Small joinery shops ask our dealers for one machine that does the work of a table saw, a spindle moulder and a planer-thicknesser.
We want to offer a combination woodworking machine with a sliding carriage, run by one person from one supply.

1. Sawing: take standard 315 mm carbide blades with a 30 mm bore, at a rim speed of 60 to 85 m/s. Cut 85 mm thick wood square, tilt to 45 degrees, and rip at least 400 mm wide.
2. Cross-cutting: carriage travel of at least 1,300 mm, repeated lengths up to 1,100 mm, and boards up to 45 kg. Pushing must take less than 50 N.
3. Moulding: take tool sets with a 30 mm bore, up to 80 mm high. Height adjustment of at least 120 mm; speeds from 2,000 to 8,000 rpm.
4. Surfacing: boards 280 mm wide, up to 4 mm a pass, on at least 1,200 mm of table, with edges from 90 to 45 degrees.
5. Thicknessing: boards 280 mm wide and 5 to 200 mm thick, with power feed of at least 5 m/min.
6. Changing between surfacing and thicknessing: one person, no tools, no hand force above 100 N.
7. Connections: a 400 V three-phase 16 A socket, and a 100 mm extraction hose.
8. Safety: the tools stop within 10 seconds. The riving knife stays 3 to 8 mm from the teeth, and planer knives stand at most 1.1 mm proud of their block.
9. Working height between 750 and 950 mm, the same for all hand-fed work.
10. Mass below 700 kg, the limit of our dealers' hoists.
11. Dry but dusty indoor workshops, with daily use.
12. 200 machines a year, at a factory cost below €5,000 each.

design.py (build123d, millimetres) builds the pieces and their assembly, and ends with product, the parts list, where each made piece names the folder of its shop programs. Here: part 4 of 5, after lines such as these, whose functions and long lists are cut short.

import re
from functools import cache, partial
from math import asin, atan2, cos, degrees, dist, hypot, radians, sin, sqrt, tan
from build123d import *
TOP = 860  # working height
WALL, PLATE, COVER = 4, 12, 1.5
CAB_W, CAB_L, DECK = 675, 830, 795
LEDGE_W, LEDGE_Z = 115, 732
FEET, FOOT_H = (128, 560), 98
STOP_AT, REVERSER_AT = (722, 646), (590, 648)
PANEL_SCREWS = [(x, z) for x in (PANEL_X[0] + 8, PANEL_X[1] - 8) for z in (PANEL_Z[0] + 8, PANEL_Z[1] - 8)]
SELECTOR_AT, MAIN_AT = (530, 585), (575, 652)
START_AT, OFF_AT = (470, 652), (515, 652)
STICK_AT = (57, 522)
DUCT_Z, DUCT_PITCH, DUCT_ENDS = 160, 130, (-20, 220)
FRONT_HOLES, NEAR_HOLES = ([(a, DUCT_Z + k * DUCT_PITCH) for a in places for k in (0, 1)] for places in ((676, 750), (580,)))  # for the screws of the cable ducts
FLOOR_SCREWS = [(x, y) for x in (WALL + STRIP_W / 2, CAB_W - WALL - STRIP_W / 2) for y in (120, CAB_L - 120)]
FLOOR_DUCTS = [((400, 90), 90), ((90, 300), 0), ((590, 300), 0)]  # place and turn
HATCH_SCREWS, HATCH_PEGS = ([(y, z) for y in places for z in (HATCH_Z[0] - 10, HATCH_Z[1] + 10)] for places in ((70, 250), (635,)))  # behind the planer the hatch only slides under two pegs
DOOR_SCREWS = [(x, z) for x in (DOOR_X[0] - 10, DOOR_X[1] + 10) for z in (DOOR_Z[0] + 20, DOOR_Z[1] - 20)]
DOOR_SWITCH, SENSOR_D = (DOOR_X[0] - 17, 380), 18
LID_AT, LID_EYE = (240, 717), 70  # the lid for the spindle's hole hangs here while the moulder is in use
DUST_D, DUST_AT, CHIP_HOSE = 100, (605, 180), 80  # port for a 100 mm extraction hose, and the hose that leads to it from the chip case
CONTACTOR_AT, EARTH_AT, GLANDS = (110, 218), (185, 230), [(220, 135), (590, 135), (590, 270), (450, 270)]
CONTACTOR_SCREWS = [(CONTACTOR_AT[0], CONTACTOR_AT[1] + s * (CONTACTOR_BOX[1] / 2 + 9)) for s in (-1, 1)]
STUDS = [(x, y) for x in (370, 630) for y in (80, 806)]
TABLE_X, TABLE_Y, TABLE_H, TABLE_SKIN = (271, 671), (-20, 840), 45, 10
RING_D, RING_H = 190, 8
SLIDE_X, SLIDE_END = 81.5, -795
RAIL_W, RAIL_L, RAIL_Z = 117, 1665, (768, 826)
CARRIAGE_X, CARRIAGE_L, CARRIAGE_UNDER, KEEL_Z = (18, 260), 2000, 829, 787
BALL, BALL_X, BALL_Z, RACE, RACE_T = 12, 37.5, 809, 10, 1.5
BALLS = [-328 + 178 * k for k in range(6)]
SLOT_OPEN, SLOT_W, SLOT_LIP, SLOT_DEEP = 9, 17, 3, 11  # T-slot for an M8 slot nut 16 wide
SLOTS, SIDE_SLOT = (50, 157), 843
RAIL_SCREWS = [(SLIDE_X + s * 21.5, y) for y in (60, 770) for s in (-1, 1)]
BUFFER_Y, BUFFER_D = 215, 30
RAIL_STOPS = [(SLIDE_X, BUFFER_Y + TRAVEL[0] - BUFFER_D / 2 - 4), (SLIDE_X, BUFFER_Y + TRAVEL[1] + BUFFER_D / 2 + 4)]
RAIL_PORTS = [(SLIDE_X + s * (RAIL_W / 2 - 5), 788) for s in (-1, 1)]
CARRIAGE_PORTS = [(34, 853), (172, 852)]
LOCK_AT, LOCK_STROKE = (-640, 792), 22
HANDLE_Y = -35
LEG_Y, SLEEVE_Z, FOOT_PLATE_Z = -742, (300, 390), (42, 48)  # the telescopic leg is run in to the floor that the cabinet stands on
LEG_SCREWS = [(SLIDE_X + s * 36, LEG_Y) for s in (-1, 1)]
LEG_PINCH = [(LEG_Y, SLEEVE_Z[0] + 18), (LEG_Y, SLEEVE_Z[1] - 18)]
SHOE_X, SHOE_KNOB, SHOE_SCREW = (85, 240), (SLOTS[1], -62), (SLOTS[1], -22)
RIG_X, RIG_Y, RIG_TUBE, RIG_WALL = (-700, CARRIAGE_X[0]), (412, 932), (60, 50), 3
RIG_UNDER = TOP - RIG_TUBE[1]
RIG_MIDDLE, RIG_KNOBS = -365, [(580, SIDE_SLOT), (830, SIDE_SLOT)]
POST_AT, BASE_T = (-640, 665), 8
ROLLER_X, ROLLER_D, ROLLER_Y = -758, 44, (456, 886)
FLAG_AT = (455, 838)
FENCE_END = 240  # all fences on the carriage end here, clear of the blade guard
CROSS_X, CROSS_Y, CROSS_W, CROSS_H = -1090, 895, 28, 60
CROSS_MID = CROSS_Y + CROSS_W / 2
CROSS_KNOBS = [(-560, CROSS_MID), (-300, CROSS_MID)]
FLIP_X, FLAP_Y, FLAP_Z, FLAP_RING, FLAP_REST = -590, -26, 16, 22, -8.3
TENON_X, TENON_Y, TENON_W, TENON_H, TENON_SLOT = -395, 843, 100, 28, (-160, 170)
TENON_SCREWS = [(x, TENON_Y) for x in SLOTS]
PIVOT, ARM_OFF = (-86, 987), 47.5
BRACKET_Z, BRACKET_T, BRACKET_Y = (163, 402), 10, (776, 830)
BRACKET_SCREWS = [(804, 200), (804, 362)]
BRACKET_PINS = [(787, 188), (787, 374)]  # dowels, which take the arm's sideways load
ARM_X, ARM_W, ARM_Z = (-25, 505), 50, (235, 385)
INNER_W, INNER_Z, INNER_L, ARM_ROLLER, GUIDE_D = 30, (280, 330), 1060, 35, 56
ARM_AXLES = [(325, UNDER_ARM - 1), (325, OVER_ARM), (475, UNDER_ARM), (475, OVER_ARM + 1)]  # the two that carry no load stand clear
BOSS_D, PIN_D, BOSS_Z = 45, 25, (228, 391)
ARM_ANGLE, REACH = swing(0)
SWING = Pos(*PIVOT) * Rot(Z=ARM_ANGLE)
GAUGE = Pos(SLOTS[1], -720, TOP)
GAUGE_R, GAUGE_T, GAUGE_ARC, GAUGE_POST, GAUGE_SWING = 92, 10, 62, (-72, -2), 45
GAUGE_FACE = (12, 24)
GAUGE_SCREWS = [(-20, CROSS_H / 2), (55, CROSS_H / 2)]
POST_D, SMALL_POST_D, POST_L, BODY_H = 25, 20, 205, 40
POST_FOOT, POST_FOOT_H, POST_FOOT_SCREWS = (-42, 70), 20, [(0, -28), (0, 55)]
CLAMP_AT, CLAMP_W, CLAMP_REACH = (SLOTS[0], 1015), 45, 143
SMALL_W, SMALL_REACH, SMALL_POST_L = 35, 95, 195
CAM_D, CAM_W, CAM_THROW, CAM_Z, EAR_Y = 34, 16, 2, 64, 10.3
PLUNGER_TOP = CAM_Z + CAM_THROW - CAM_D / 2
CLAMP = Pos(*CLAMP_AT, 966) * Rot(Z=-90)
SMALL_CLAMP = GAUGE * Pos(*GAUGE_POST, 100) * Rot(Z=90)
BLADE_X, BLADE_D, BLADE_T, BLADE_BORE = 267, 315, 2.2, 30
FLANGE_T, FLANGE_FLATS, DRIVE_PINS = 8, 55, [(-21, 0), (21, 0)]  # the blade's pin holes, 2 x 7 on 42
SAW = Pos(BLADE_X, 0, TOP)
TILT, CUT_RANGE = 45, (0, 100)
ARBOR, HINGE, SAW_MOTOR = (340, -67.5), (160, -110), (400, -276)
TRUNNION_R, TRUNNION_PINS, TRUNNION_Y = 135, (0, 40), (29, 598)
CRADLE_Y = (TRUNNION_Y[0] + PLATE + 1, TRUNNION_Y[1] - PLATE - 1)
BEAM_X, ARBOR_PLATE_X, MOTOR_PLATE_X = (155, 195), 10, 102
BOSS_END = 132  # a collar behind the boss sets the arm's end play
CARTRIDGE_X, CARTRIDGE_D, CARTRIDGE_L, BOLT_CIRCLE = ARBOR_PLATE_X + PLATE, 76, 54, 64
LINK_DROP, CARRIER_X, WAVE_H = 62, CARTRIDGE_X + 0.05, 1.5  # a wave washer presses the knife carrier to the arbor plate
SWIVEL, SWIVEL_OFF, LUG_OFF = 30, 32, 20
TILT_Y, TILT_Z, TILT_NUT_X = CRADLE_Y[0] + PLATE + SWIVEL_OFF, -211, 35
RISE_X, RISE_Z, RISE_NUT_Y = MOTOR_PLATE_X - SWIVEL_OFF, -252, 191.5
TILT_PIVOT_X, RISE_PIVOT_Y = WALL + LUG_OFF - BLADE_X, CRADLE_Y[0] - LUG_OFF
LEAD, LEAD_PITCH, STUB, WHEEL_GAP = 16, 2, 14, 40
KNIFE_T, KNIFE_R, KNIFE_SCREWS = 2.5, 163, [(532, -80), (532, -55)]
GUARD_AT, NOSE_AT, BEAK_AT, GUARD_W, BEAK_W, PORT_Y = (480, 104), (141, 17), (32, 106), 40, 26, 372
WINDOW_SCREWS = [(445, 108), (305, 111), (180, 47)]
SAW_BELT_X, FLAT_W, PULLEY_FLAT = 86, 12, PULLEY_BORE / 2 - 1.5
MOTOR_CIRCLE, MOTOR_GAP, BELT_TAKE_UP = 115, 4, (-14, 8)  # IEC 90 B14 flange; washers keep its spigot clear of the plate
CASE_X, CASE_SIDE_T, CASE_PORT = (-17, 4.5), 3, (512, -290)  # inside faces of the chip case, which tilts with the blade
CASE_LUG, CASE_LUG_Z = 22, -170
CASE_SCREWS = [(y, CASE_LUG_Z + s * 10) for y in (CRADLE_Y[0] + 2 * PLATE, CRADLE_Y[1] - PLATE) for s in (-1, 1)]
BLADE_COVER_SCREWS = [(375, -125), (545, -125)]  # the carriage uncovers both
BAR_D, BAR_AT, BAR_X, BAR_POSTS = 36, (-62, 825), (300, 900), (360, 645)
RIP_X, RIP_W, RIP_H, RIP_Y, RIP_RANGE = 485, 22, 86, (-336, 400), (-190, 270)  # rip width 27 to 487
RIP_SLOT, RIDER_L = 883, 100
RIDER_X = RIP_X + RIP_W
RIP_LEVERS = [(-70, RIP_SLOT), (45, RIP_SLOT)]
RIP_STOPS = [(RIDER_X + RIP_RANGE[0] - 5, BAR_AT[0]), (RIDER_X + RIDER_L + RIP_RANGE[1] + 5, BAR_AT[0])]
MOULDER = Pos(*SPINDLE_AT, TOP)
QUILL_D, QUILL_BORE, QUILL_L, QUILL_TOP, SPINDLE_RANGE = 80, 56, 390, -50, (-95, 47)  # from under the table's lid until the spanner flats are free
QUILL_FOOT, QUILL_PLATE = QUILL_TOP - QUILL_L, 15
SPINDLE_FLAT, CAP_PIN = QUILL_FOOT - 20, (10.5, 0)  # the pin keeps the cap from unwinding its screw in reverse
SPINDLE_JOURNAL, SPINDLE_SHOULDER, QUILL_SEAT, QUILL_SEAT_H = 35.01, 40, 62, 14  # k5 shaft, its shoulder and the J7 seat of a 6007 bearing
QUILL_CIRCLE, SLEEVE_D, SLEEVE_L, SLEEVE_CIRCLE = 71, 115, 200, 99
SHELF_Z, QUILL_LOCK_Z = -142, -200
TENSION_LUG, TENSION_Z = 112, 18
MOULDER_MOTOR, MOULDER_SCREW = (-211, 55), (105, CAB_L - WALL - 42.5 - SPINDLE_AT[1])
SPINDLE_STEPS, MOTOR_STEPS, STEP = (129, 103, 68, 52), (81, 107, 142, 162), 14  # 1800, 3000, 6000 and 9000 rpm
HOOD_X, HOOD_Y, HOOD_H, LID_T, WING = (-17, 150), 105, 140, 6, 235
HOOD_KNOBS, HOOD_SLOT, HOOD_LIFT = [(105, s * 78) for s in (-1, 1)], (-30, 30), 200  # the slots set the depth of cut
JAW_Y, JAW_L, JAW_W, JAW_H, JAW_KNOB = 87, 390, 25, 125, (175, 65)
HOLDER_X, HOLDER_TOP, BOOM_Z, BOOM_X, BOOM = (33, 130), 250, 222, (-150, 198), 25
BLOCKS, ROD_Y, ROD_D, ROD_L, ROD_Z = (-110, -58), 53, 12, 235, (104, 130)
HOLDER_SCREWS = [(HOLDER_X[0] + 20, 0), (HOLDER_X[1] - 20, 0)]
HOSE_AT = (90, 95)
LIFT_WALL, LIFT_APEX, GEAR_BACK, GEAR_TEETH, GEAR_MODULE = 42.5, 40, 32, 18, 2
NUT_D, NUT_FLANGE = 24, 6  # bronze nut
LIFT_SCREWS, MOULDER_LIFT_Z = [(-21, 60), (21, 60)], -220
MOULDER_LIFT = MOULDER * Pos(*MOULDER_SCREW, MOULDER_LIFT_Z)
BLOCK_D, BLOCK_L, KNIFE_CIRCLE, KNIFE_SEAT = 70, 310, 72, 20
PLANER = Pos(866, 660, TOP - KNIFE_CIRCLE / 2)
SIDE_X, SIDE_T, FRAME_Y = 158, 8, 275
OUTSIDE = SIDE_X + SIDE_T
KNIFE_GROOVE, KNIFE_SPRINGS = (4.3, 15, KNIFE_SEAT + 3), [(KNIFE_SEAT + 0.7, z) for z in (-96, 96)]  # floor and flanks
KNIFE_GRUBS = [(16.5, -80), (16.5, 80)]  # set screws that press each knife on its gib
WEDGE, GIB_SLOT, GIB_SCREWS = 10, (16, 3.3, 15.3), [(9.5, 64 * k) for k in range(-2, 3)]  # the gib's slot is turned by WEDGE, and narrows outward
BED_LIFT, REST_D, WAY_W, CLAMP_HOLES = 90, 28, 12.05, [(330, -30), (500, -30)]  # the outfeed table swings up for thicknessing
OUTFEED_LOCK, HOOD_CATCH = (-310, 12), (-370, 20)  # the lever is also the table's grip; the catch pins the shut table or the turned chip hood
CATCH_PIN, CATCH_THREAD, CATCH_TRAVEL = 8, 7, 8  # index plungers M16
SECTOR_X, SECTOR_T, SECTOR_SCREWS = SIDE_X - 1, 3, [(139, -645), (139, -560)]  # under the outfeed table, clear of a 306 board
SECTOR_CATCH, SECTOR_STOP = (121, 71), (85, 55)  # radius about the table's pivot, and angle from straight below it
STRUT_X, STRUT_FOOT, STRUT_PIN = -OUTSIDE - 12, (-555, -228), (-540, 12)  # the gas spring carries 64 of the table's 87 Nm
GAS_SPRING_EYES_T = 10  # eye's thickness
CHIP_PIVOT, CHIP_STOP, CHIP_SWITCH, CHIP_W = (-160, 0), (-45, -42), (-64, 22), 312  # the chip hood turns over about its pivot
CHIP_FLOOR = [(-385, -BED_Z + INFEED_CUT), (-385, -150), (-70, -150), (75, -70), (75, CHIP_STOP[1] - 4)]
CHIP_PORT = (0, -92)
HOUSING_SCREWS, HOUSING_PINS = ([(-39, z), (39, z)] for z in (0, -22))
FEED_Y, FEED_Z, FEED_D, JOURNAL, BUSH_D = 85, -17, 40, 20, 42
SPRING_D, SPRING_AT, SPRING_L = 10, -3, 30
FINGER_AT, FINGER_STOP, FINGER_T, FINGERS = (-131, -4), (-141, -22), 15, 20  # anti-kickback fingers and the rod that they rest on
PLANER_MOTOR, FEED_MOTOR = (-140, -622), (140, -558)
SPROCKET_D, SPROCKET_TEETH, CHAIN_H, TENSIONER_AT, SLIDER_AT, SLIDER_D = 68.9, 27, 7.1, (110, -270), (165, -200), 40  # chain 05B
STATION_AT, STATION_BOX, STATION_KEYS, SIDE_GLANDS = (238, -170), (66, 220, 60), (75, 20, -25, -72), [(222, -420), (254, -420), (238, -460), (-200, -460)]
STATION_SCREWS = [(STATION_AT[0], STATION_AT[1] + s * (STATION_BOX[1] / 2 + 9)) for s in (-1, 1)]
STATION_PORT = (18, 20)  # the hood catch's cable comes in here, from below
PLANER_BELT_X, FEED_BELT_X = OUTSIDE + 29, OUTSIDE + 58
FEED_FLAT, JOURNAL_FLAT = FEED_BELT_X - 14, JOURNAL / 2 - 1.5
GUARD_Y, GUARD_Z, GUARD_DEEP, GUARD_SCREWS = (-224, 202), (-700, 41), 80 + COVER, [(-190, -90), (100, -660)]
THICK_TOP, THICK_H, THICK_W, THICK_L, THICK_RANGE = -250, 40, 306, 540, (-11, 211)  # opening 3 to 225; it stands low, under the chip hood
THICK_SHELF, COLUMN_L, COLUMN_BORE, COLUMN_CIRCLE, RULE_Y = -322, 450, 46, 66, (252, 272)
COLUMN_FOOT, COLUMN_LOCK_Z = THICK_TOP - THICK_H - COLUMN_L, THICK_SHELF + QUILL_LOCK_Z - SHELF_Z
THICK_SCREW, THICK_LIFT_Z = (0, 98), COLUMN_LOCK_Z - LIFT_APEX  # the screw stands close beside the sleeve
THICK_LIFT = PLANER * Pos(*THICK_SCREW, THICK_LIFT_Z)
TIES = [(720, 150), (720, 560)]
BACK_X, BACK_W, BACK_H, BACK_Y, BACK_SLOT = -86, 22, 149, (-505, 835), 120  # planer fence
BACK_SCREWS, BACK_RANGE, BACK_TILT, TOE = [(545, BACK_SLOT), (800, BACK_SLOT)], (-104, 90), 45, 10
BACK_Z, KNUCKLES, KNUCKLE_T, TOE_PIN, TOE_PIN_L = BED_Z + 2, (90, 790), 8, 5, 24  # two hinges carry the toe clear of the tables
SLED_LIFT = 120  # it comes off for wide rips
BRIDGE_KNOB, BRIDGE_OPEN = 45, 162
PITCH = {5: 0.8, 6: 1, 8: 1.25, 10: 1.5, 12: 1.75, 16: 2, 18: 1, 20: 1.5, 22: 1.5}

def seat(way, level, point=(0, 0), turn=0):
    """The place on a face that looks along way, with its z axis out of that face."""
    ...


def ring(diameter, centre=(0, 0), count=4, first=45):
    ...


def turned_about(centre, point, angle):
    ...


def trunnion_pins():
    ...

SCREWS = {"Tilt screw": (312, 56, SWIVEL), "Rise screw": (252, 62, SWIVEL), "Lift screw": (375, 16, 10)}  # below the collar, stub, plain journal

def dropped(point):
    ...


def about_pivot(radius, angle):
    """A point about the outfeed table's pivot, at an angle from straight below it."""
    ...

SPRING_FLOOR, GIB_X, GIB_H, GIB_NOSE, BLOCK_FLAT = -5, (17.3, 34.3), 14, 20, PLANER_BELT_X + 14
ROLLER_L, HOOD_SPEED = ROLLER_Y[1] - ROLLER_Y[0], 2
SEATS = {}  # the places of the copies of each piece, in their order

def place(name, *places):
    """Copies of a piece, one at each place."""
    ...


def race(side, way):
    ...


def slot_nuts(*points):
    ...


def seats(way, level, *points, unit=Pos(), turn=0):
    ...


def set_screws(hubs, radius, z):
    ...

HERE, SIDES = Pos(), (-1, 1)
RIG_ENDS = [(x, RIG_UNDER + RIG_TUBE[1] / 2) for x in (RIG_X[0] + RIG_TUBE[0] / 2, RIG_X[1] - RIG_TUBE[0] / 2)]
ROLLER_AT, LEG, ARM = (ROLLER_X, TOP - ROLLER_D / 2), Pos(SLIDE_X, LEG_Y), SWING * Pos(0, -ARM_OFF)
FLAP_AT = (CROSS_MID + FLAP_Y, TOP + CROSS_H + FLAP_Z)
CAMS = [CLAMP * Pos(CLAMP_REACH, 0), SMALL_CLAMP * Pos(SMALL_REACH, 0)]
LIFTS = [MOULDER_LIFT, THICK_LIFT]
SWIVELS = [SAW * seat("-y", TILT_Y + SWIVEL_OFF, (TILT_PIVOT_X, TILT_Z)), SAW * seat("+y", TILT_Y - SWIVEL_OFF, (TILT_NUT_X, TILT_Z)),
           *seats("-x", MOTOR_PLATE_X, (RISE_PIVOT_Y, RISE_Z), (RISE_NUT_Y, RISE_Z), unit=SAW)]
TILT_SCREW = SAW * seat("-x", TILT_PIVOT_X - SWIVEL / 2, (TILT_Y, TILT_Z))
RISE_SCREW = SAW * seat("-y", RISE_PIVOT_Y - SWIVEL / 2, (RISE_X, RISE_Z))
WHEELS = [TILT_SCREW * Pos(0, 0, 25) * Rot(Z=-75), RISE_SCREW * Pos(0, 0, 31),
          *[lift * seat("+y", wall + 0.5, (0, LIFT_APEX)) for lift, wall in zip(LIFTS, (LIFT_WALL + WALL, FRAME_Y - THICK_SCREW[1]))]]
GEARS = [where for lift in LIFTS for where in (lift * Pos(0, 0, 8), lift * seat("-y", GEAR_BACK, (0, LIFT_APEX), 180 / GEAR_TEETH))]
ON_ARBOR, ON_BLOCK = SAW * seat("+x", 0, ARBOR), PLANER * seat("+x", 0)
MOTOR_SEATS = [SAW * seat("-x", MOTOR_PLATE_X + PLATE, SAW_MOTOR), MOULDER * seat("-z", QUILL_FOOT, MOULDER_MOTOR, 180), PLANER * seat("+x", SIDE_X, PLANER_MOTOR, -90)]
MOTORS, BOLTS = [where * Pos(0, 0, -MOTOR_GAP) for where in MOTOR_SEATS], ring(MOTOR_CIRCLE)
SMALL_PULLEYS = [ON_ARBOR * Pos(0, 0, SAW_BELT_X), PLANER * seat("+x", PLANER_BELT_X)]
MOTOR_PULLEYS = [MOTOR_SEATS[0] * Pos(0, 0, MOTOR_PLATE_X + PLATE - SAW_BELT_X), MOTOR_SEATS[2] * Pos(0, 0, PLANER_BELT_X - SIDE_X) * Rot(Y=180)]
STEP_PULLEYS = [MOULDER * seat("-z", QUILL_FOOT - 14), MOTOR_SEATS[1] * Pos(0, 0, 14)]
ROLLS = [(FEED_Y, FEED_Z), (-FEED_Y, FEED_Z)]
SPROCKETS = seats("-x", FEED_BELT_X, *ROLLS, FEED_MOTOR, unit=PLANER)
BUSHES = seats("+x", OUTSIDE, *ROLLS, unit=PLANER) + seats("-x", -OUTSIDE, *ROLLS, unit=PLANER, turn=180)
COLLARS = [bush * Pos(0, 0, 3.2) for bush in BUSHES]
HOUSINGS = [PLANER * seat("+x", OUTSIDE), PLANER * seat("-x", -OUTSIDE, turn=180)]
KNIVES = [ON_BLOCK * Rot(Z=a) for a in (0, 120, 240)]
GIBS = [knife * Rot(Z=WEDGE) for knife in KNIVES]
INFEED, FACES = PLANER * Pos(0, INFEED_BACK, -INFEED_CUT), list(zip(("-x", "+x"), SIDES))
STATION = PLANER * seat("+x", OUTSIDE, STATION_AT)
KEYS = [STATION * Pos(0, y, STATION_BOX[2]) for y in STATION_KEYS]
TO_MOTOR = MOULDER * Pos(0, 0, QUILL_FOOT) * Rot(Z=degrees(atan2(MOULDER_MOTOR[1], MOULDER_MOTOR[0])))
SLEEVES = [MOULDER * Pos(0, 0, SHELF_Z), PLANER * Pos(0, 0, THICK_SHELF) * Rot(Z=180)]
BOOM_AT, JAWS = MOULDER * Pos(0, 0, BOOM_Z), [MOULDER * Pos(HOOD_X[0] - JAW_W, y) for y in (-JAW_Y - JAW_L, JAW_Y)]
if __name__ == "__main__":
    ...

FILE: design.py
    ROD_FEET = [MOULDER * Pos(x, 0, z) for x, z in zip(BLOCKS, ROD_Z)]
    JAW_KNOBS = [(s * JAW_KNOB[0], JAW_KNOB[1]) for s in SIDES]
    BACK = PLANER * Pos(BACK_X, BACK_Y[0], BACK_Z)
    CATCHES = seats("+x", OUTSIDE, HOOD_CATCH, about_pivot(*SECTOR_CATCH), unit=PLANER)
    CATCH_IN = SECTOR_X - OUTSIDE + CATCH_THREAD + CATCH_TRAVEL  # the table's catch rides on the sector, pushed in so far
    STRUT_L, STRUT_LEAN = dist(STRUT_FOOT, STRUT_PIN), degrees(atan2(STRUT_FOOT[0] - STRUT_PIN[0], STRUT_PIN[1] - STRUT_FOOT[1]))  # 240 long as it stands, 381 with the table raised
    STRUT, STRUT_HEADS = PLANER * Pos(STRUT_X, *STRUT_FOOT) * Rot(X=STRUT_LEAN), STRUT_X - GAS_SPRING_EYES_T / 2 - 0.3

    # The saw's arm swings between these angles; the nuts on the lead screws follow
    ARM_R = dist(HINGE, ARBOR)
    RISE = [degrees(asin((cut - BLADE_D / 2 - HINGE[1]) / ARM_R) - asin((ARBOR[1] - HINGE[1]) / ARM_R)) for cut in CUT_RANGE]
    RISE_TRAVEL = [dist((RISE_PIVOT_Y, RISE_Z), turned_about(HINGE, (RISE_NUT_Y, RISE_Z), a)) - RISE_NUT_Y + RISE_PIVOT_Y for a in RISE]
    TILTED_NUT = turned_about((0, 0), (TILT_NUT_X, TILT_Z), -TILT)
    TILT_TRAVEL = dist((TILT_PIVOT_X, TILT_Z), TILTED_NUT) - TILT_NUT_X + TILT_PIVOT_X
    PER_DEGREE = -LEAD_PITCH / 360
    KNOBS_OUT = {f"hood knob {k}": 360 * (HOOD_LIFT + 10) / PITCH[8] for k in (1, 2)}
    BOOM_OUT, BOOM_LOOSE = 180, {f"boom knob {k}": 360 for k in (1, 2)}
    BOOM_OFF = {**BOOM_LOOSE, "boom": BOOM_OUT}  # the hold-down comes off before the hood, which is too heavy in one piece
    HOOD_OFF = {**BOOM_OFF, **KNOBS_OUT, "hood": HOOD_LIFT}  # the moulder's hood comes off for sawing
    LEVERS_OUT = {f"fence lever {k}": 360 * SLED_LIFT / PITCH[10] for k in (1, 2)}
    SLED_OFF = {**HOOD_OFF, **LEVERS_OUT, "fence lift": SLED_LIFT}  # so does the planer fence with its sled, for rips over 230
    BRIDGE_UP = {**HOOD_OFF, "bridge": BRIDGE_OPEN, **dict.fromkeys(LEVERS_OUT, 180)}  # the steps from surfacing to thicknessing
    FENCE_BACK = {**BRIDGE_UP, "fence sled": BACK_RANGE[0], "hood catch": CATCH_TRAVEL}
    TABLE_UP = {**FENCE_BACK, "outfeed table": BED_LIFT}
    HOOD_OVER = {**TABLE_UP, "table catch": -CATCH_IN, "chip hood": 180, "hood catch": 0}

    assembly = Compound(children=[
        *place("Front wall", HERE),  # Front wall
        *place("Near wall", HERE),  # Near wall
        *place("Far wall", HERE),  # Far wall
        *place("Back wall", HERE),  # Back wall
        *place("Floor", Pos(0, 0, FOOT_H)),  # Floor
        *place("Floor strip", *[Pos(x, 0, FOOT_H + WALL) for x, _ in FLOOR_SCREWS[::2]]),  # Floor strip
        *place("Floor screw", *seats("-z", FOOT_H, *FLOOR_SCREWS)),  # Floor screw
        *place("Cable duct", seat("+y", WALL, NEAR_HOLES[0], 180), *seats("+x", WALL, *FRONT_HOLES[::2]), *[seat("+z", FOOT_H + WALL, *where) for where in FLOOR_DUCTS]),  # Cable duct
        *place("Duct screw", *[where * Pos(0, k * DUCT_PITCH, 2) for where in SEATS["Cable duct"] for k in (0, 1)]),  # Duct screw
        *place("Hatch", Pos(CAB_W, 0)),  # Hatch
        *place("Hatch peg", *seats("+x", CAB_W, *HATCH_PEGS)),  # Hatch peg
        *place("Door", Pos(0, CAB_L)),  # Door
        *place("Fascia", HERE),  # Fascia
        *place("Control panel", HERE),  # Control panel
        *place("Cover screw", *seats("-y", -COVER, *PANEL_SCREWS), *seats("+x", CAB_W + COVER, *HATCH_SCREWS), *seats("+y", CAB_L + COVER, *DOOR_SCREWS)),  # Cover screw
        *place("Name plate", seat("-x", 0, (620, 450)), seat("-y", 0, (508, 394))),  # Name plate
        *place("Scale cover", seat("-y", 0, (60, 702))),  # Scale cover
        *place("Ledge strip", Pos(2 * WALL, WALL, LEDGE_Z)),  # Ledge strip
        *place("Dust port", seat("+y", CAB_L, DUST_AT)),  # Dust port
        *place("Case port", SAW * seat("+x", CASE_X[1] + COVER, CASE_PORT), seat("-y", CAB_L - WALL, DUST_AT)),  # Case port
        *place("Push stick", Pos(STICK_AT[0], 0, STICK_AT[1])),  # Push stick
        *place("Stick screw", seat("-y", -20, STICK_AT), seat("+y", CAB_L + 20, LID_AT)),  # Stick screw
        *place("Stick nut", seat("+y", WALL, STICK_AT), seat("-y", CAB_L - WALL, LID_AT)),  # Stick nut
        *place("Emergency stop", seat("-x", -COVER, STOP_AT), KEYS[0]),  # Emergency stop
        *place("Start button", seat("-y", -COVER, START_AT), KEYS[1]),  # Start button
        *place("Stop button", seat("-y", -COVER, OFF_AT), KEYS[2]),  # Stop button
        *place("Contact block", seat("+x", WALL, STOP_AT), *seats("+y", 0, START_AT, OFF_AT)),  # Contact block
        *place("Switch grip", seat("-x", -COVER, REVERSER_AT), *seats("-y", -COVER, SELECTOR_AT, MAIN_AT, turn=90), KEYS[3]),  # Switch grip
        *place("Cam switch", seat("+x", WALL, REVERSER_AT), *seats("+y", 0, SELECTOR_AT, MAIN_AT)),  # Cam switch
        *place("Contactor", seat("-x", CAB_W - WALL, CONTACTOR_AT)),  # Contactor
        *place("Contactor screw", *seats("-x", CAB_W - WALL - 4, *CONTACTOR_SCREWS)),  # Contactor screw
        *place("Planer station", STATION),  # Planer station
        *place("Station screw", *seats("+x", OUTSIDE + 4, *STATION_SCREWS, unit=PLANER)),  # Station screw
        *place("Safety switch", seat("-y", CAB_L, DOOR_SWITCH), PLANER * seat("+x", SIDE_X, CHIP_SWITCH)),  # Safety switch
        *place("Cable gland", *seats("+x", CAB_W, *GLANDS), *seats("+x", OUTSIDE, *SIDE_GLANDS, unit=PLANER), STATION * seat("-y", -STATION_BOX[1] / 2, STATION_PORT)),  # Cable gland
        *place("Plug", seat("+y", 215, (800, 29))),  # Plug
        *place("Earth lug", seat("-x", CAB_W - WALL, EARTH_AT)),  # Earth lug
        *place("Earth screw", seat("-x", CAB_W - WALL - 1, EARTH_AT)),  # Earth screw
        *place("Saw table", HERE),  # Saw table
        *place("Table stud", *seats("+z", TOP - TABLE_H + 24, *STUDS)),  # Table stud
        *place("Stud nut", *seats("+z", DECK, *STUDS), *seats("-z", DECK - WALL, *STUDS)),  # Stud nut
        *place("Table ring", MOULDER * Pos(0, 0, -RING_H)),  # Table ring
        *place("Table lid", seat("+y", CAB_L, (LID_AT[0], LID_AT[1] - 7 - LID_EYE), 180)),  # Table lid

        *place("Rail", Pos(0, SLIDE_END)),  # Rail
        *place("Rail race", *[race(s, s) for s in SIDES]),  # Rail race
        *place("Rail end", Pos(0, SLIDE_END - 3), Pos(0, SLIDE_END + RAIL_L)),  # Rail end
        *place("Rail pad", *[Pos(SLIDE_X, y, LEDGE_Z) for _, y in RAIL_SCREWS[::2]]),  # Rail pad
        *place("Rail screw", *seats("-z", LEDGE_Z - WALL, *RAIL_SCREWS)),  # Rail screw
        *place("Rail stop", *seats("-z", RAIL_Z[0], *RAIL_STOPS)),  # Rail stop
        *place("Ball carrier", *[Pos(SLIDE_X + s * BALL_X, 0, BALL_Z) for s in SIDES]),  # Ball carrier
        *place("Ball", *[Pos(SLIDE_X + s * BALL_X, y, BALL_Z) for s in SIDES for y in BALLS]),  # Ball
        *place("Carriage", Pos(0, SLIDE_END)),  # Carriage
        *place("Carriage race", *[race(s, -s) for s in SIDES]),  # Carriage race
        *place("Carriage end", Pos(0, SLIDE_END - 3), Pos(0, SLIDE_END + CARRIAGE_L)),  # Carriage end
        *place("End screw", *[s for ports, length in ((RAIL_PORTS, RAIL_L), (CARRIAGE_PORTS, CARRIAGE_L)) for s in seats("-y", SLIDE_END - 3, *ports) + seats("+y", SLIDE_END + length + 3, *ports)]),  # End screw
        *place("Buffer", seat("-z", KEEL_Z, (SLIDE_X, BUFFER_Y))),  # Buffer
        *place("Lock bush", seat("-x", SLIDE_X - RAIL_W / 2, LOCK_AT)),  # Lock bush
        *place("Lock pin", seat("-x", SLIDE_X - RAIL_W / 2, LOCK_AT)),  # Lock pin
        *place("Push handle", seat("-x", CARRIAGE_X[0], (HANDLE_Y, SIDE_SLOT))),  # Push handle
        *place("Handle nut", seat("-x", CARRIAGE_X[0] + SLOT_LIP, (HANDLE_Y, SIDE_SLOT))),  # Handle nut
        *place("Leg plate", LEG * Pos(0, 0, RAIL_Z[0])),  # Leg plate
        *place("Upper leg", LEG),  # Upper leg
        *place("Leg sleeve", LEG),  # Leg sleeve
        *place("Lower leg", LEG * Pos(1, 0)),  # Lower leg
        *place("Foot plate", LEG * Pos(1, 0)),  # Foot plate
        *place("Leg foot", LEG * seat("-z", 18, (1, 0))),  # Leg foot
        *place("Foot nut", LEG * seat("-z", FOOT_PLATE_Z[0], (1, 0))),  # Foot nut
        *place("Leg screw", *seats("-z", RAIL_Z[0] - 6, *LEG_SCREWS)),  # Leg screw
        *place("Pinch screw", *seats("-x", SLIDE_X - 22, *LEG_PINCH)),  # Pinch screw
        *place("Shoe", Pos(0, 0, TOP)),  # Shoe
        *place("Shoe knob", seat("+z", TOP + 3, SHOE_KNOB)),  # Shoe knob
        *place("Shoe screw", seat("+z", TOP + 3, SHOE_SCREW)),  # Shoe screw
        *place("Shoe nut", *slot_nuts(SHOE_KNOB, SHOE_SCREW)),  # Shoe nut

        *place("Outer tube", Pos(RIG_ENDS[0][0], RIG_Y[0], RIG_UNDER)),  # Outer tube
        *place("Inner tube", Pos(RIG_ENDS[1][0], RIG_Y[0], RIG_UNDER)),  # Inner tube
        *place("Side tube", Pos(RIG_X[0] + RIG_TUBE[0], RIG_Y[0] + RIG_TUBE[0] / 2, RIG_UNDER)),  # Side tube
        *place("Fence tube", Pos(RIG_X[0] + RIG_TUBE[0], RIG_Y[1] - RIG_TUBE[0] / 2, RIG_UNDER)),  # Fence tube
        *place("Middle tube", Pos(RIG_MIDDLE, RIG_Y[0] + RIG_TUBE[0], RIG_UNDER)),  # Middle tube
        *place("Outrigger plug", *seats("-y", RIG_Y[0], *RIG_ENDS), *seats("+y", RIG_Y[1], *RIG_ENDS)),  # Outrigger plug
        *place("Outrigger knob", *seats("-x", RIG_X[1] - RIG_TUBE[0], *RIG_KNOBS)),  # Outrigger knob
        *place("Outrigger nut", *seats("-x", RIG_X[1] + SLOT_LIP, *RIG_KNOBS)),  # Outrigger nut
        *place("Base plate", Pos(0, 0, RIG_UNDER)),  # Base plate
        *place("Roller bracket", Pos(ROLLER_X, ROLLER_Y[0] - 2, RIG_UNDER), Pos(ROLLER_X, ROLLER_Y[1] + 2, RIG_UNDER)),  # Roller bracket
        *place("Roller", seat("+y", ROLLER_Y[0], ROLLER_AT)),  # Roller
        *place("Roller axle", seat("+y", ROLLER_Y[0], ROLLER_AT)),  # Roller axle
        *place("Roller screw", seat("-y", ROLLER_Y[0] - 4, ROLLER_AT), seat("+y", ROLLER_Y[1] + 4, ROLLER_AT)),  # Roller screw
        *place("Fence flag", Pos(RIG_X[0], *FLAG_AT)),  # Fence flag
        *place("Flag screw", seat("-x", RIG_X[0] - 3, FLAG_AT)),  # Flag screw
        *place("Support post", Pos(*POST_AT)),  # Support post
        *place("Post nut", seat("-z", RIG_UNDER - BASE_T, POST_AT)),  # Post nut
        *place("Pivot nut", seat("+z", INNER_Z[1], POST_AT), seat("-z", INNER_Z[0] - 0.5, POST_AT)),  # Pivot nut
        *place("Cross fence", Pos(FENCE_END, CROSS_Y, TOP)),  # Cross fence
        *place("Cross fence knob", *seats("-z", RIG_UNDER, *CROSS_KNOBS)),  # Cross fence knob
        *place("Cross fence nut", *seats("-z", TOP + SLOT_LIP, *CROSS_KNOBS)),  # Cross fence nut
        *place("Stop body", Pos(FLIP_X, CROSS_MID, TOP + CROSS_H)),  # Stop body
        *place("Stop lever", seat("+z", TOP + CROSS_H + 30, (FLIP_X, CROSS_MID))),  # Stop lever
        *place("Stop nut", seat("+z", TOP + CROSS_H - SLOT_LIP, (FLIP_X, CROSS_MID))),  # Stop nut
        *place("Stop ring", seat("+x", FLIP_X + 20, FLAP_AT)),  # Stop ring
        *place("Stop flap", Pos(FLIP_X + 20 + FLAP_RING, *FLAP_AT) * Rot(X=FLAP_REST)),  # Stop flap
        *place("Flap screw", seat("+x", FLIP_X + 20, FLAP_AT)),  # Flap screw
        *place("Tenon fence", Pos(0, TENON_Y, TOP)),  # Tenon fence
        *place("Tenon screw", *seats("+z", TOP + 15, *TENON_SCREWS)),  # Tenon screw
        *place("Tenon nut", *slot_nuts(*TENON_SCREWS)),  # Tenon nut

        *place("Bracket plate", Pos(0, 0, BRACKET_Z[0]), Pos(0, 0, BRACKET_Z[1] - BRACKET_T)),  # Bracket plate
        *place("Bracket back", HERE),  # Bracket back
        *place("Bracket strut", Pos(-52, 925) * Rot(Z=35)),  # Bracket strut
        *place("Bracket screw", *seats("-x", -BRACKET_T, *BRACKET_SCREWS)),  # Bracket screw
        *place("Bracket nut", *seats("+x", WALL, *BRACKET_SCREWS)),  # Bracket nut
        *place("Bracket pin", *seats("-x", WALL + 4, *BRACKET_PINS)),  # Bracket pin
        *place("Arm pin", Pos(*PIVOT, BRACKET_Z[0] + BRACKET_T)),  # Arm pin
        *place("Arm spacer", Pos(*PIVOT, BRACKET_Z[0] + BRACKET_T)),  # Arm spacer
        *place("Pin screw", seat("-z", BRACKET_Z[0] + 16, PIVOT), seat("+z", BRACKET_Z[1] - 16, PIVOT)),  # Pin screw
        *place("Arm boss", SWING),  # Arm boss
        *place("Swing arm", ARM),  # Swing arm
        *place("Roller sleeve", *seats("+y", 0, *ARM_AXLES, unit=ARM)),  # Roller sleeve
        *place("Arm roller", *[sleeve * Pos(0, 0, z) for sleeve in SEATS["Roller sleeve"] for z in (-11, 0)]),  # Arm roller
        *place("Guide ring", *[sleeve * Rot(X=turn) for sleeve in SEATS["Roller sleeve"][1::2] for turn in (0, 180)]),  # Guide ring

        *place("Axle screw", *seats("+y", ARM_W / 2, *ARM_AXLES, unit=ARM)),  # Axle screw
        *place("Axle nut", *seats("-y", -ARM_W / 2, *ARM_AXLES, unit=ARM)),  # Axle nut
        *place("Arm cap", ARM * Pos(ARM_X[1], 0), ARM * Pos(ARM_X[0], 0) * Rot(Z=180)),  # Arm cap
        *place("Inner arm", ARM * Pos(REACH, 0)),  # Inner arm
        *place("Inner plug", ARM * seat("+x", REACH + 35, (0, sum(INNER_Z) / 2)), ARM * seat("-x", REACH + 35 - INNER_L, (0, sum(INNER_Z) / 2))),  # Inner plug

        *place("Gauge plate", GAUGE),  # Gauge plate
        *place("Gauge face", GAUGE),  # Gauge face
        *place("Gauge fence", GAUGE * Pos(FENCE_END - SLOTS[1], GAUGE_FACE[1])),  # Gauge fence
        *place("Gauge cap", GAUGE * Pos(FENCE_END - SLOTS[1] - 445, GAUGE_FACE[1]) * Rot(Z=90)),  # Gauge cap
        *place("Gauge screw", *seats("-y", GAUGE_FACE[0], *GAUGE_SCREWS, unit=GAUGE)),  # Gauge screw
        *place("Gauge fence nut", *seats("-y", GAUGE_FACE[1] + SLOT_LIP, *GAUGE_SCREWS, unit=GAUGE)),  # Gauge fence nut
        *place("Gauge knob", GAUGE * Pos(0, 0, GAUGE_T)),  # Gauge knob
        *place("Gauge lever", GAUGE * seat("+z", GAUGE_T, (0, -GAUGE_ARC), 115)),  # Gauge lever
        *place("Gauge nut", *seats("+z", -SLOT_LIP, (0, 0), (0, -GAUGE_ARC), unit=GAUGE, turn=90)),  # Gauge nut
        *place("Post foot", Pos(*CLAMP_AT, TOP)),  # Post foot
        *place("Post foot screw", *seats("+z", TOP + POST_FOOT_H, *POST_FOOT_SCREWS, unit=Pos(*CLAMP_AT))),  # Post foot screw
        *place("Clamp post", Pos(*CLAMP_AT, TOP + POST_FOOT_H)),  # Clamp post
        *place("Gauge post", GAUGE * Pos(*GAUGE_POST, GAUGE_T)),  # Gauge post
        *place("Post screw", seat("-z", TOP + 0.06, CLAMP_AT), GAUGE * seat("-z", 0.06, GAUGE_POST)),  # Post screw
        *place("Clamp nut", *slot_nuts(*[(CLAMP_AT[0], CLAMP_AT[1] + y) for _, y in POST_FOOT_SCREWS])),  # Clamp nut
        *place("Clamp body", CLAMP),  # Clamp body
        *place("Small clamp body", SMALL_CLAMP),  # Small clamp body

        *place("Clamp knob", CLAMP * seat("+y", POST_D / 2 + 20, (0, BODY_H / 2))),  # Clamp knob
        *place("Small clamp knob", SMALL_CLAMP * seat("+y", SMALL_POST_D / 2 + 20, (0, BODY_H / 2))),  # Small clamp knob
        *place("Knob nut", *[c * seat("+y", w / 2, (0, BODY_H / 2)) for c, w in ((CLAMP, CLAMP_W), (SMALL_CLAMP, SMALL_W))]),  # Knob nut
        *place("Clamp plug", CAMS[0] * seat("+x", 30, (0, BODY_H / 2))),  # Clamp plug
        *place("Small clamp plug", CAMS[1] * seat("+x", 30, (0, BODY_H / 2))),  # Small clamp plug
        *place("Clamp ear", *[c * Pos(0, s * EAR_Y) for c in CAMS for s in SIDES]),  # Clamp ear
        *place("Cam", *[c * Pos(0, 0, CAM_Z + CAM_THROW) * Rot(X=90) for c in CAMS]),  # Cam
        *place("Cam screw", *[c * seat("+y", EAR_Y + 2, (0, CAM_Z)) for c in CAMS]),  # Cam screw
        *place("Cam nut", *[c * seat("-y", -EAR_Y - 2, (0, CAM_Z)) for c in CAMS]),  # Cam nut
        *place("Cam handle", CAMS[0] * seat("-x", -CAM_D / 2, (0, CAM_Z + CAM_THROW))),  # Cam handle
        *place("Small cam handle", CAMS[1] * seat("-x", -CAM_D / 2, (0, CAM_Z + CAM_THROW))),  # Small cam handle
        *place("Plunger", *[c * Pos(0, 0, PLUNGER_TOP) for c in CAMS]),  # Plunger
        *place("Plunger spring", *[c * Pos(0, 0, 3) for c in CAMS]),  # Plunger spring
        *place("Clamp pad", *[c * seat("-z", PLUNGER_TOP - 75) for c in CAMS]),  # Clamp pad

        *place("Trunnion", *[SAW * Pos(0, y) for y in TRUNNION_Y]),  # Trunnion
        *place("Cradle plate", *[SAW * Pos(0, y) for y in CRADLE_Y]),  # Cradle plate
        *place("Trunnion pin", *seats("-y", CRADLE_Y[0] + PLATE, *trunnion_pins(), unit=SAW), *seats("+y", CRADLE_Y[1], *trunnion_pins(), unit=SAW)),  # Trunnion pin
        *place("Cradle beam", SAW),  # Cradle beam
        *place("Hinge pin", SAW * seat("+x", 0, HINGE)),  # Hinge pin
        *place("Hinge boss", SAW * seat("+x", 0, HINGE)),  # Hinge boss
        *place("Hinge washer", SAW * seat("-x", ARBOR_PLATE_X - 0.2, HINGE)),  # Hinge washer
        *place("Hinge screw", SAW * seat("-x", ARBOR_PLATE_X - 3.2, HINGE)),  # Hinge screw
        *place("Hinge collar", SAW * seat("+x", BOSS_END + 0.05, HINGE)),  # Hinge collar
        *place("Hinge collar screw", *set_screws(SEATS["Hinge collar"], (PIN_D - 0.05) / 2 + 8, 8)),  # Hinge collar screw
        *place("Link lug", SAW),  # Link lug
        *place("Swivel lug", SWIVELS[0] * Pos(0, 0, -PLATE), SWIVELS[2] * Pos(0, 0, -PLATE) * Rot(Z=180)),  # Swivel lug
        *place("Swivel bearing", *SWIVELS[::2]),  # Swivel bearing
        *place("Swivel nut", *SWIVELS[1::2]),  # Swivel nut
        *place("Swivel screw", *[s * Rot(X=180) for s in SWIVELS]),  # Swivel screw
        *place("Tilt screw", TILT_SCREW),  # Tilt screw
        *place("Rise screw", RISE_SCREW),  # Rise screw
        *place("Lift screw", *LIFTS),  # Lift screw
        *place("Lift nut", MOULDER * Pos(*MOULDER_SCREW, QUILL_FOOT), PLANER * Pos(*THICK_SCREW, COLUMN_FOOT)),  # Lift nut
        *place("Lock nut", *[where * seat("-z", -SCREWS[name][2] - 0.2) for where, name in zip([TILT_SCREW, RISE_SCREW, *LIFTS], [*SCREWS, "Lift screw"])]),  # Lock nut
        *place("Travel nut", *[SAW * seat(way, RISE_NUT_Y + travel + s * SWIVEL / 2, (RISE_X, RISE_Z)) for way, travel, s in zip(("-y", "+y"), RISE_TRAVEL, SIDES)],
               *[unit * seat(way, level + travel - under, point) for unit, point, level, span in ((MOULDER, MOULDER_SCREW, QUILL_FOOT, SPINDLE_RANGE), (PLANER, THICK_SCREW, COLUMN_FOOT, THICK_RANGE))
                 for way, travel, under in zip(("-z", "+z"), span, (QUILL_PLATE + NUT_FLANGE, 0))]),  # Travel nut
        *place("Large handwheel", WHEELS[0]),  # Large handwheel
        *place("Handwheel", *WHEELS[1:]),  # Handwheel
        *place("Wheel screw", *set_screws(WHEELS, STUB / 2 + 12, 12)),  # Wheel screw
        *place("Arbor plate", SAW),  # Arbor plate
        *place("Motor plate", SAW),  # Motor plate
        *place("Cartridge", ON_ARBOR * Pos(0, 0, CARTRIDGE_X)),  # Cartridge
        *place("Wave washer", ON_ARBOR * Pos(0, 0, CARRIER_X + PLATE + 0.05)),  # Wave washer
        *place("Cartridge screw", *seats("-x", ARBOR_PLATE_X, *ring(BOLT_CIRCLE, ARBOR), unit=SAW)),  # Cartridge screw
        *place("Arbor bearing inner", *[ON_ARBOR * Pos(0, 0, CARTRIDGE_X + z) for z in (0, CARTRIDGE_L - 19)]),  # Arbor bearing inner
        *place("Arbor bearing outer", *[ON_ARBOR * Pos(0, 0, CARTRIDGE_X + z) for z in (0, CARTRIDGE_L - 19)]),  # Arbor bearing outer
        *place("Bearing spacer", ON_ARBOR * Pos(0, 0, CARTRIDGE_X + 15)),  # Bearing spacer
        *place("Arbor", ON_ARBOR),  # Arbor
        *place("Drive pin", *seats("-z", 8, *DRIVE_PINS, unit=ON_ARBOR)),  # Drive pin
        *place("Saw blade", ON_ARBOR),  # Saw blade
        *place("Blade flange", ON_ARBOR * seat("-z", -BLADE_T / 2)),  # Blade flange
        *place("Blade screw", ON_ARBOR * seat("-z", -BLADE_T / 2 - FLANGE_T)),  # Blade screw
        *place("Motor", *MOTORS),  # Motor
        *place("Motor shaft", *MOTORS),  # Motor shaft
        *place("Motor washer", *[s for motor in MOTORS for s in seats("+z", 0, *BOLTS, unit=motor)], *seats("+z", QUILL_PLATE, *BOLTS, unit=MOTOR_SEATS[1])),  # Motor washer
        *place("Saw motor bolt", *seats("+z", PLATE, *BOLTS, unit=MOTOR_SEATS[0])),  # Saw motor bolt
        *place("Moulder motor bolt", *seats("+z", QUILL_PLATE + MOTOR_GAP, *BOLTS, unit=MOTOR_SEATS[1])),  # Moulder motor bolt
        *place("Small pulley", *SMALL_PULLEYS),  # Small pulley
        *place("Key", *SMALL_PULLEYS, STEP_PULLEYS[0]),  # Key
        *place("Motor pulley", *MOTOR_PULLEYS),  # Motor pulley
        *place("Pulley screw", *set_screws(SMALL_PULLEYS, PULLEY_FLAT + 10, 14), *set_screws(MOTOR_PULLEYS, 22, 14), *set_screws(STEP_PULLEYS[:1], PULLEY_FLAT + 10, 6),
               *set_screws(STEP_PULLEYS[1:], 22, 6), *set_screws(SPROCKETS, JOURNAL_FLAT + 10, 14)),  # Pulley screw
        *place("Saw belt", SAW * seat("+x", SAW_BELT_X)),  # Saw belt
        *place("Knife carrier", SAW),  # Knife carrier
        *place("Knife link", SAW),  # Knife link
        *place("Link screw", *seats("+x", CARRIER_X + PLATE, dropped(HINGE), dropped(ARBOR), unit=SAW)),  # Link screw
        *place("Pivot washer", *[s * Pos(0, 0, 13.5) for s in SEATS["Swivel screw"] + SEATS["Link screw"]]),  # Pivot washer
        *place("Knife block", SAW),  # Knife block
        *place("Knife clamp", SAW),  # Knife clamp
        *place("Knife screw", *seats("-x", -KNIFE_T / 2 - 6, *KNIFE_SCREWS, unit=SAW)),  # Knife screw
        *place("Riving knife", SAW),  # Riving knife
        *place("Case lug", SAW * Pos(CASE_X[1] + COVER, CRADLE_Y[0] + PLATE, CASE_LUG_Z), SAW * Pos(CASE_X[1] + COVER, CRADLE_Y[1], CASE_LUG_Z) * Rot(X=180)),  # Case lug
        *place("Case wall", SAW),  # Case wall
        *place("Case rim", SAW),  # Case rim
        *place("Case side", SAW),  # Case side
        *place("Case screw", *seats("-x", CASE_X[1], *CASE_SCREWS, unit=SAW)),  # Case screw
        *place("Blade cover", SAW),  # Blade cover
        *place("Blade cover screw", *seats("-x", CASE_X[0] - CASE_SIDE_T - COVER, *BLADE_COVER_SCREWS, unit=SAW)),  # Blade cover screw
        *place("Right guard", SAW),  # Right guard
        *place("Left guard", SAW),  # Left guard
        *place("Nose screw", SAW * seat("+x", GUARD_W / 2, NOSE_AT)),  # Nose screw
        *place("Beak screw", SAW * seat("+x", BEAK_W / 2, BEAK_AT)),  # Beak screw
        *place("Shell nut", SAW * seat("-x", -GUARD_W / 2, NOSE_AT), SAW * seat("-x", -BEAK_W / 2, BEAK_AT)),  # Shell nut
        *place("Guard window", SAW * Pos(-GUARD_W / 2 - 3, 0), SAW * Pos(GUARD_W / 2, 0)),  # Guard window
        *place("Window screw", *seats("-x", -GUARD_W / 2 - 3, *WINDOW_SCREWS, unit=SAW), *seats("+x", GUARD_W / 2 + 3, *WINDOW_SCREWS, unit=SAW)),  # Window screw
        *place("Guard bolt", SAW * seat("-x", -GUARD_W / 2, GUARD_AT)),  # Guard bolt
        *place("Guard nut", SAW * seat("+x", GUARD_W / 2, GUARD_AT)),  # Guard nut

        *place("Rip bar", Pos(0, *BAR_AT)),  # Rip bar
        *place("Bar spacer", *seats("-y", TABLE_Y[0], *[(x, BAR_AT[1]) for x in BAR_POSTS])),  # Bar spacer
        *place("Bar screw", *seats("-y", BAR_AT[0] - BAR_D / 2, *[(x, BAR_AT[1]) for x in BAR_POSTS])),  # Bar screw
        *place("Bar stop", *seats("-z", BAR_AT[1] - BAR_D / 2, *RIP_STOPS)),  # Bar stop
        *place("Rider", Pos(RIDER_X, 0)),  # Rider
        *place("Rider lever", seat("-z", BAR_AT[1] - BAR_D / 2 - 16, (RIDER_X + RIDER_L / 2, BAR_AT[0]), 30)),  # Rider lever
        *place("Rider knob", seat("-y", BAR_AT[0] - sqrt((BAR_D / 2) ** 2 - 8**2) - 50, (RIDER_X + RIDER_L / 2, BAR_AT[1] + 12))),  # Rider knob
        *place("Rip fence", Pos(RIP_X, RIP_Y[0], TOP + 1)),  # Rip fence
        *place("Rip lever", *[seat("+x", RIDER_X + RIDER_L, point, turn) for point, turn in zip(RIP_LEVERS, (215, 110))]),  # Rip lever
        *place("Rip nut", *seats("+x", RIDER_X - SLOT_LIP, *RIP_LEVERS)),  # Rip nut

        *place("Moulder shelf", MOULDER),  # Moulder shelf
        *place("Sleeve", *SLEEVES),  # Sleeve
        *place("Sleeve screw", *[s for sleeve in SLEEVES for s in seats("+z", PLATE, *ring(SLEEVE_CIRCLE), unit=sleeve)]),  # Sleeve screw
        *place("Quill", MOULDER * Pos(0, 0, QUILL_FOOT)),  # Quill
        *place("Quill lever", MOULDER * seat("+y", QUILL_D / 2 + 125, (0, QUILL_LOCK_Z), 180)),  # Quill lever
        *place("Spindle bearing inner", *[MOULDER * Pos(0, 0, z) for z in (QUILL_TOP - QUILL_SEAT_H, QUILL_FOOT)]),  # Spindle bearing inner
        *place("Spindle bearing outer", *[MOULDER * Pos(0, 0, z) for z in (QUILL_TOP - QUILL_SEAT_H, QUILL_FOOT)]),  # Spindle bearing outer
        *place("Spindle", MOULDER),  # Spindle
        *place("Spindle ring", *[MOULDER * Pos(0, 0, z) for z in (-35, -15, 45)]),  # Spindle ring
        *place("Moulding cutter", MOULDER * Pos(0, 0, 5) * Rot(Z=20)),  # Moulding cutter
        *place("Spindle cap", MOULDER * Pos(0, 0, 65)),  # Spindle cap
        *place("Cap pin", MOULDER * Pos(*CAP_PIN, 55)),  # Cap pin
        *place("Spindle screw", MOULDER * Pos(0, 0, 73)),  # Spindle screw
        *place("Quill plate", MOULDER * Pos(0, 0, QUILL_FOOT)),  # Quill plate
        *place("Tension lug", TO_MOTOR * Pos(TENSION_LUG, 0)),  # Tension lug
        *place("Tension knob", TO_MOTOR * seat("-x", hypot(*MOULDER_MOTOR) - 70 - 45, (0, TENSION_Z))),  # Tension knob
        *place("Quill screw", *seats("-z", QUILL_FOOT - QUILL_PLATE, *ring(QUILL_CIRCLE), unit=MOULDER)),  # Quill screw
        *place("Spindle pulley", STEP_PULLEYS[0]),  # Spindle pulley
        *place("Step pulley", STEP_PULLEYS[1]),  # Step pulley
        *place("Moulder belt", MOULDER * Pos(0, 0, QUILL_FOOT - 26 - (HOOD_SPEED + 0.5) * STEP)),  # Moulder belt
        *place("Lift angle", *LIFTS),  # Lift angle
        *place("Lift angle screw", *seats("+y", LIFT_WALL + WALL, *LIFT_SCREWS, unit=MOULDER_LIFT)),  # Lift angle screw
        *place("Mitre gear", *GEARS),  # Mitre gear
        *place("Gear screw", *set_screws(GEARS, STUB / 2 + 6, 5)),  # Gear screw
        *place("Wheel shaft", MOULDER_LIFT * Pos(0, 0, LIFT_APEX)),  # Wheel shaft
        *place("Hood", MOULDER),  # Hood
        *place("Hood lid", MOULDER * Pos(0, 0, HOOD_H)),  # Hood lid
        *place("Hood port", MOULDER * seat("+x", HOOD_X[1] + 3, (0, HOOD_H / 2))),  # Hood port
        *place("Hose port", MOULDER * seat("-y", -HOOD_Y - 3, HOSE_AT)),  # Hose port
        *place("Hood knob", *seats("+z", HOOD_H + LID_T, *HOOD_KNOBS, unit=MOULDER)),  # Hood knob
        *place("Hood fence", *JAWS),  # Hood fence
        *place("Jaw cap", JAWS[0] * Pos(0, -3), JAWS[1] * Pos(0, JAW_L)),  # Jaw cap
        *place("Hood fence knob", *seats("+x", HOOD_X[0] + 3, *JAW_KNOBS, unit=MOULDER)),  # Hood fence knob
        *place("Hood fence nut", *seats("+x", HOOD_X[0] - SLOT_LIP, *JAW_KNOBS, unit=MOULDER)),  # Hood fence nut
        *place("Boom holder", MOULDER),  # Boom holder
        *place("Holder screw", *seats("-z", HOOD_H, *HOLDER_SCREWS, unit=MOULDER)),  # Holder screw
        *place("Boom", BOOM_AT),  # Boom
        *place("Boom plug", BOOM_AT * seat("-x", BOOM_X[0])),  # Boom plug
        *place("Cross block", *[BOOM_AT * Pos(x, 0) for x in BLOCKS]),  # Cross block
        *place("Boom knob", *seats("+z", BOOM / 2 + 25, *HOLDER_SCREWS, *[(x, 0) for x in BLOCKS], unit=BOOM_AT)),  # Boom knob

        *place("Hold-down rod", *[foot_ * Pos(0, s * ROD_Y) for foot_ in ROD_FEET for s in SIDES]),  # Hold-down rod
        *place("Rod knob", *[BOOM_AT * seat(way, s * (ROD_Y + ROD_D / 2 + 20), (x, 0)) for x in BLOCKS for way, s in zip(("-y", "+y"), SIDES)]),  # Rod knob
        *place("Pressure plate", ROD_FEET[0]),  # Pressure plate
        *place("Plate screw", *seats("+x", 9, (-ROD_Y, 12), (ROD_Y, 12), unit=ROD_FEET[0])),  # Plate screw
        *place("Pressure beam", ROD_FEET[1]),  # Pressure beam
        *place("Beam screw", *seats("+x", 15, (-ROD_Y, 12), (ROD_Y, 12), unit=ROD_FEET[1])),  # Beam screw

        *place("Inner side", PLANER * Pos(-OUTSIDE, 0)),  # Inner side
        *place("Outer side", PLANER * Pos(SIDE_X, 0)),  # Outer side
        *place("End panel", PLANER * Pos(0, -FRAME_Y), PLANER * Pos(0, FRAME_Y - WALL)),  # End panel
        *place("Planer shelf", PLANER * Pos(0, 0, THICK_SHELF)),  # Planer shelf
        *place("Lift plate", THICK_LIFT),  # Lift plate
        *place("Lift plate screw", *seats("+y", LIFT_WALL + PLATE, *LIFT_SCREWS, unit=THICK_LIFT)),  # Lift plate screw
        *place("Long shaft", THICK_LIFT * Pos(0, 0, LIFT_APEX)),  # Long shaft
        *place("Thickness rule", PLANER * Pos(SIDE_X - COVER, 0)),  # Thickness rule
        *place("Tie block", *[Pos(CAB_W, *tie) for tie in TIES]),  # Tie block
        *place("Tie screw", *seats("-x", CAB_W - WALL, *TIES)),  # Tie screw
        *place("Column", PLANER * Pos(0, 0, COLUMN_FOOT)),  # Column
        *place("Column lever", PLANER * seat("-y", -QUILL_D / 2 - 240, (0, COLUMN_LOCK_Z))),  # Column lever
        *place("Column plate", PLANER * Pos(0, 0, COLUMN_FOOT)),  # Column plate
        *place("Column plate screw", *seats("-z", COLUMN_FOOT - QUILL_PLATE, *ring(COLUMN_CIRCLE), unit=PLANER)),  # Column plate screw
        *place("Thicknessing table", PLANER * Pos(0, 0, THICK_TOP)),  # Thicknessing table
        *place("Column screw", *seats("+z", THICK_TOP - 12, *ring(COLUMN_CIRCLE), unit=PLANER)),  # Column screw
        *place("Cutterblock", ON_BLOCK),  # Cutterblock
        *place("Planer knife", *KNIVES),  # Planer knife
        *place("Knife spring", *[s for knife in KNIVES for s in seats("+x", SPRING_FLOOR, *KNIFE_SPRINGS, unit=knife)]),  # Knife spring
        *place("Gib", *GIBS),  # Gib

        *place("Gib screw", *[s for gib in GIBS for s in seats("+x", GIB_SLOT[0] + 12, *GIB_SCREWS, unit=gib)]),  # Gib screw
        *place("Knife grub", *[s for knife in KNIVES for s in seats("+y", KNIFE_SEAT + 3 + 6, *KNIFE_GRUBS, unit=knife)]),  # Knife grub
        *place("Block bearing inner", *HOUSINGS),  # Block bearing inner
        *place("Block bearing outer", *HOUSINGS),  # Block bearing outer
        *place("Bearing housing", *HOUSINGS),  # Bearing housing
        *place("Housing screw", *[s for housing in HOUSINGS for s in seats("+z", 12, *HOUSING_SCREWS, unit=housing)]),  # Housing screw
        *place("Housing pin", *[s for housing in HOUSINGS for s in seats("+z", -SIDE_T, *HOUSING_PINS, unit=housing)]),  # Housing pin
        *place("Planer motor bolt", *seats("+z", SIDE_T, *BOLTS, unit=MOTOR_SEATS[2])),  # Planer motor bolt
        *place("Feed motor screw", *seats("+x", OUTSIDE, *ring(90, FEED_MOTOR), unit=PLANER)),  # Feed motor screw
        *place("Planer belt", PLANER * seat("+x", PLANER_BELT_X)),  # Planer belt
        *place("Outfeed roller", PLANER * seat("+x", 0, ROLLS[0])),  # Outfeed roller
        *place("Infeed roller", PLANER * seat("+x", 0, ROLLS[1])),  # Infeed roller
        *place("Finger", *[PLANER * Pos((k + 0.5) * 2 * SIDE_X / FINGERS - SIDE_X, *FINGER_AT) for k in range(FINGERS)]),  # Finger
        *place("Finger rod", PLANER * seat("+x", 0, FINGER_AT)),  # Finger rod
        *place("Finger stop", PLANER * seat("+x", 0, FINGER_STOP)),  # Finger stop
        *place("Finger rod screw", *seats("-x", -OUTSIDE, FINGER_AT, FINGER_STOP, unit=PLANER), *seats("+x", OUTSIDE, FINGER_AT, FINGER_STOP, unit=PLANER)),  # Finger rod screw
        *place("Roller bush", *BUSHES),  # Roller bush
        *place("Feed spring", *[bush * seat("+y", 15, (0, SPRING_AT)) for bush in BUSHES]),  # Feed spring
        *place("Roller collar", *COLLARS),  # Roller collar
        *place("Collar screw", *set_screws(COLLARS, (JOURNAL - 0.05) / 2 + 6, 7)),  # Collar screw
        *place("Feed motor", PLANER * seat("+x", SIDE_X, FEED_MOTOR, -90)),  # Feed motor
        *place("Feed shaft", PLANER * seat("+x", SIDE_X, FEED_MOTOR)),  # Feed shaft
        *place("Feed sprocket", *SPROCKETS),  # Feed sprocket
        *place("Feed chain", PLANER * seat("+x", FEED_BELT_X)),  # Feed chain
        *place("Chain tensioner", PLANER * seat("+x", OUTSIDE)),  # Chain tensioner
        *place("Tensioner screw", PLANER * seat("+x", FEED_BELT_X - 6, TENSIONER_AT)),  # Tensioner screw
        *place("Belt guard", PLANER * Pos(OUTSIDE, 0)),  # Belt guard
        *place("Guard screw", *seats("+x", OUTSIDE + GUARD_DEEP, *GUARD_SCREWS, unit=PLANER)),  # Guard screw
        *place("Guard spacer", *seats("+x", OUTSIDE, *GUARD_SCREWS, unit=PLANER)),  # Guard spacer
        *place("Chip hood", PLANER),  # Chip hood
        *place("Chip baffle", PLANER),  # Chip baffle
        *place("Chip hood side", PLANER * Pos(-CHIP_W / 2 - COVER, 0), PLANER * Pos(CHIP_W / 2, 0)),  # Chip hood side
        *place("Chip port", PLANER * seat("-y", CHIP_FLOOR[0][0], CHIP_PORT)),  # Chip port
        *place("Chip hood screw", *[where for way, s in FACES for where in seats(way, s * OUTSIDE, CHIP_PIVOT, CHIP_STOP, unit=PLANER)]),  # Chip hood screw
        *place("Planer table", PLANER * Rot(Z=180), INFEED),  # Planer table
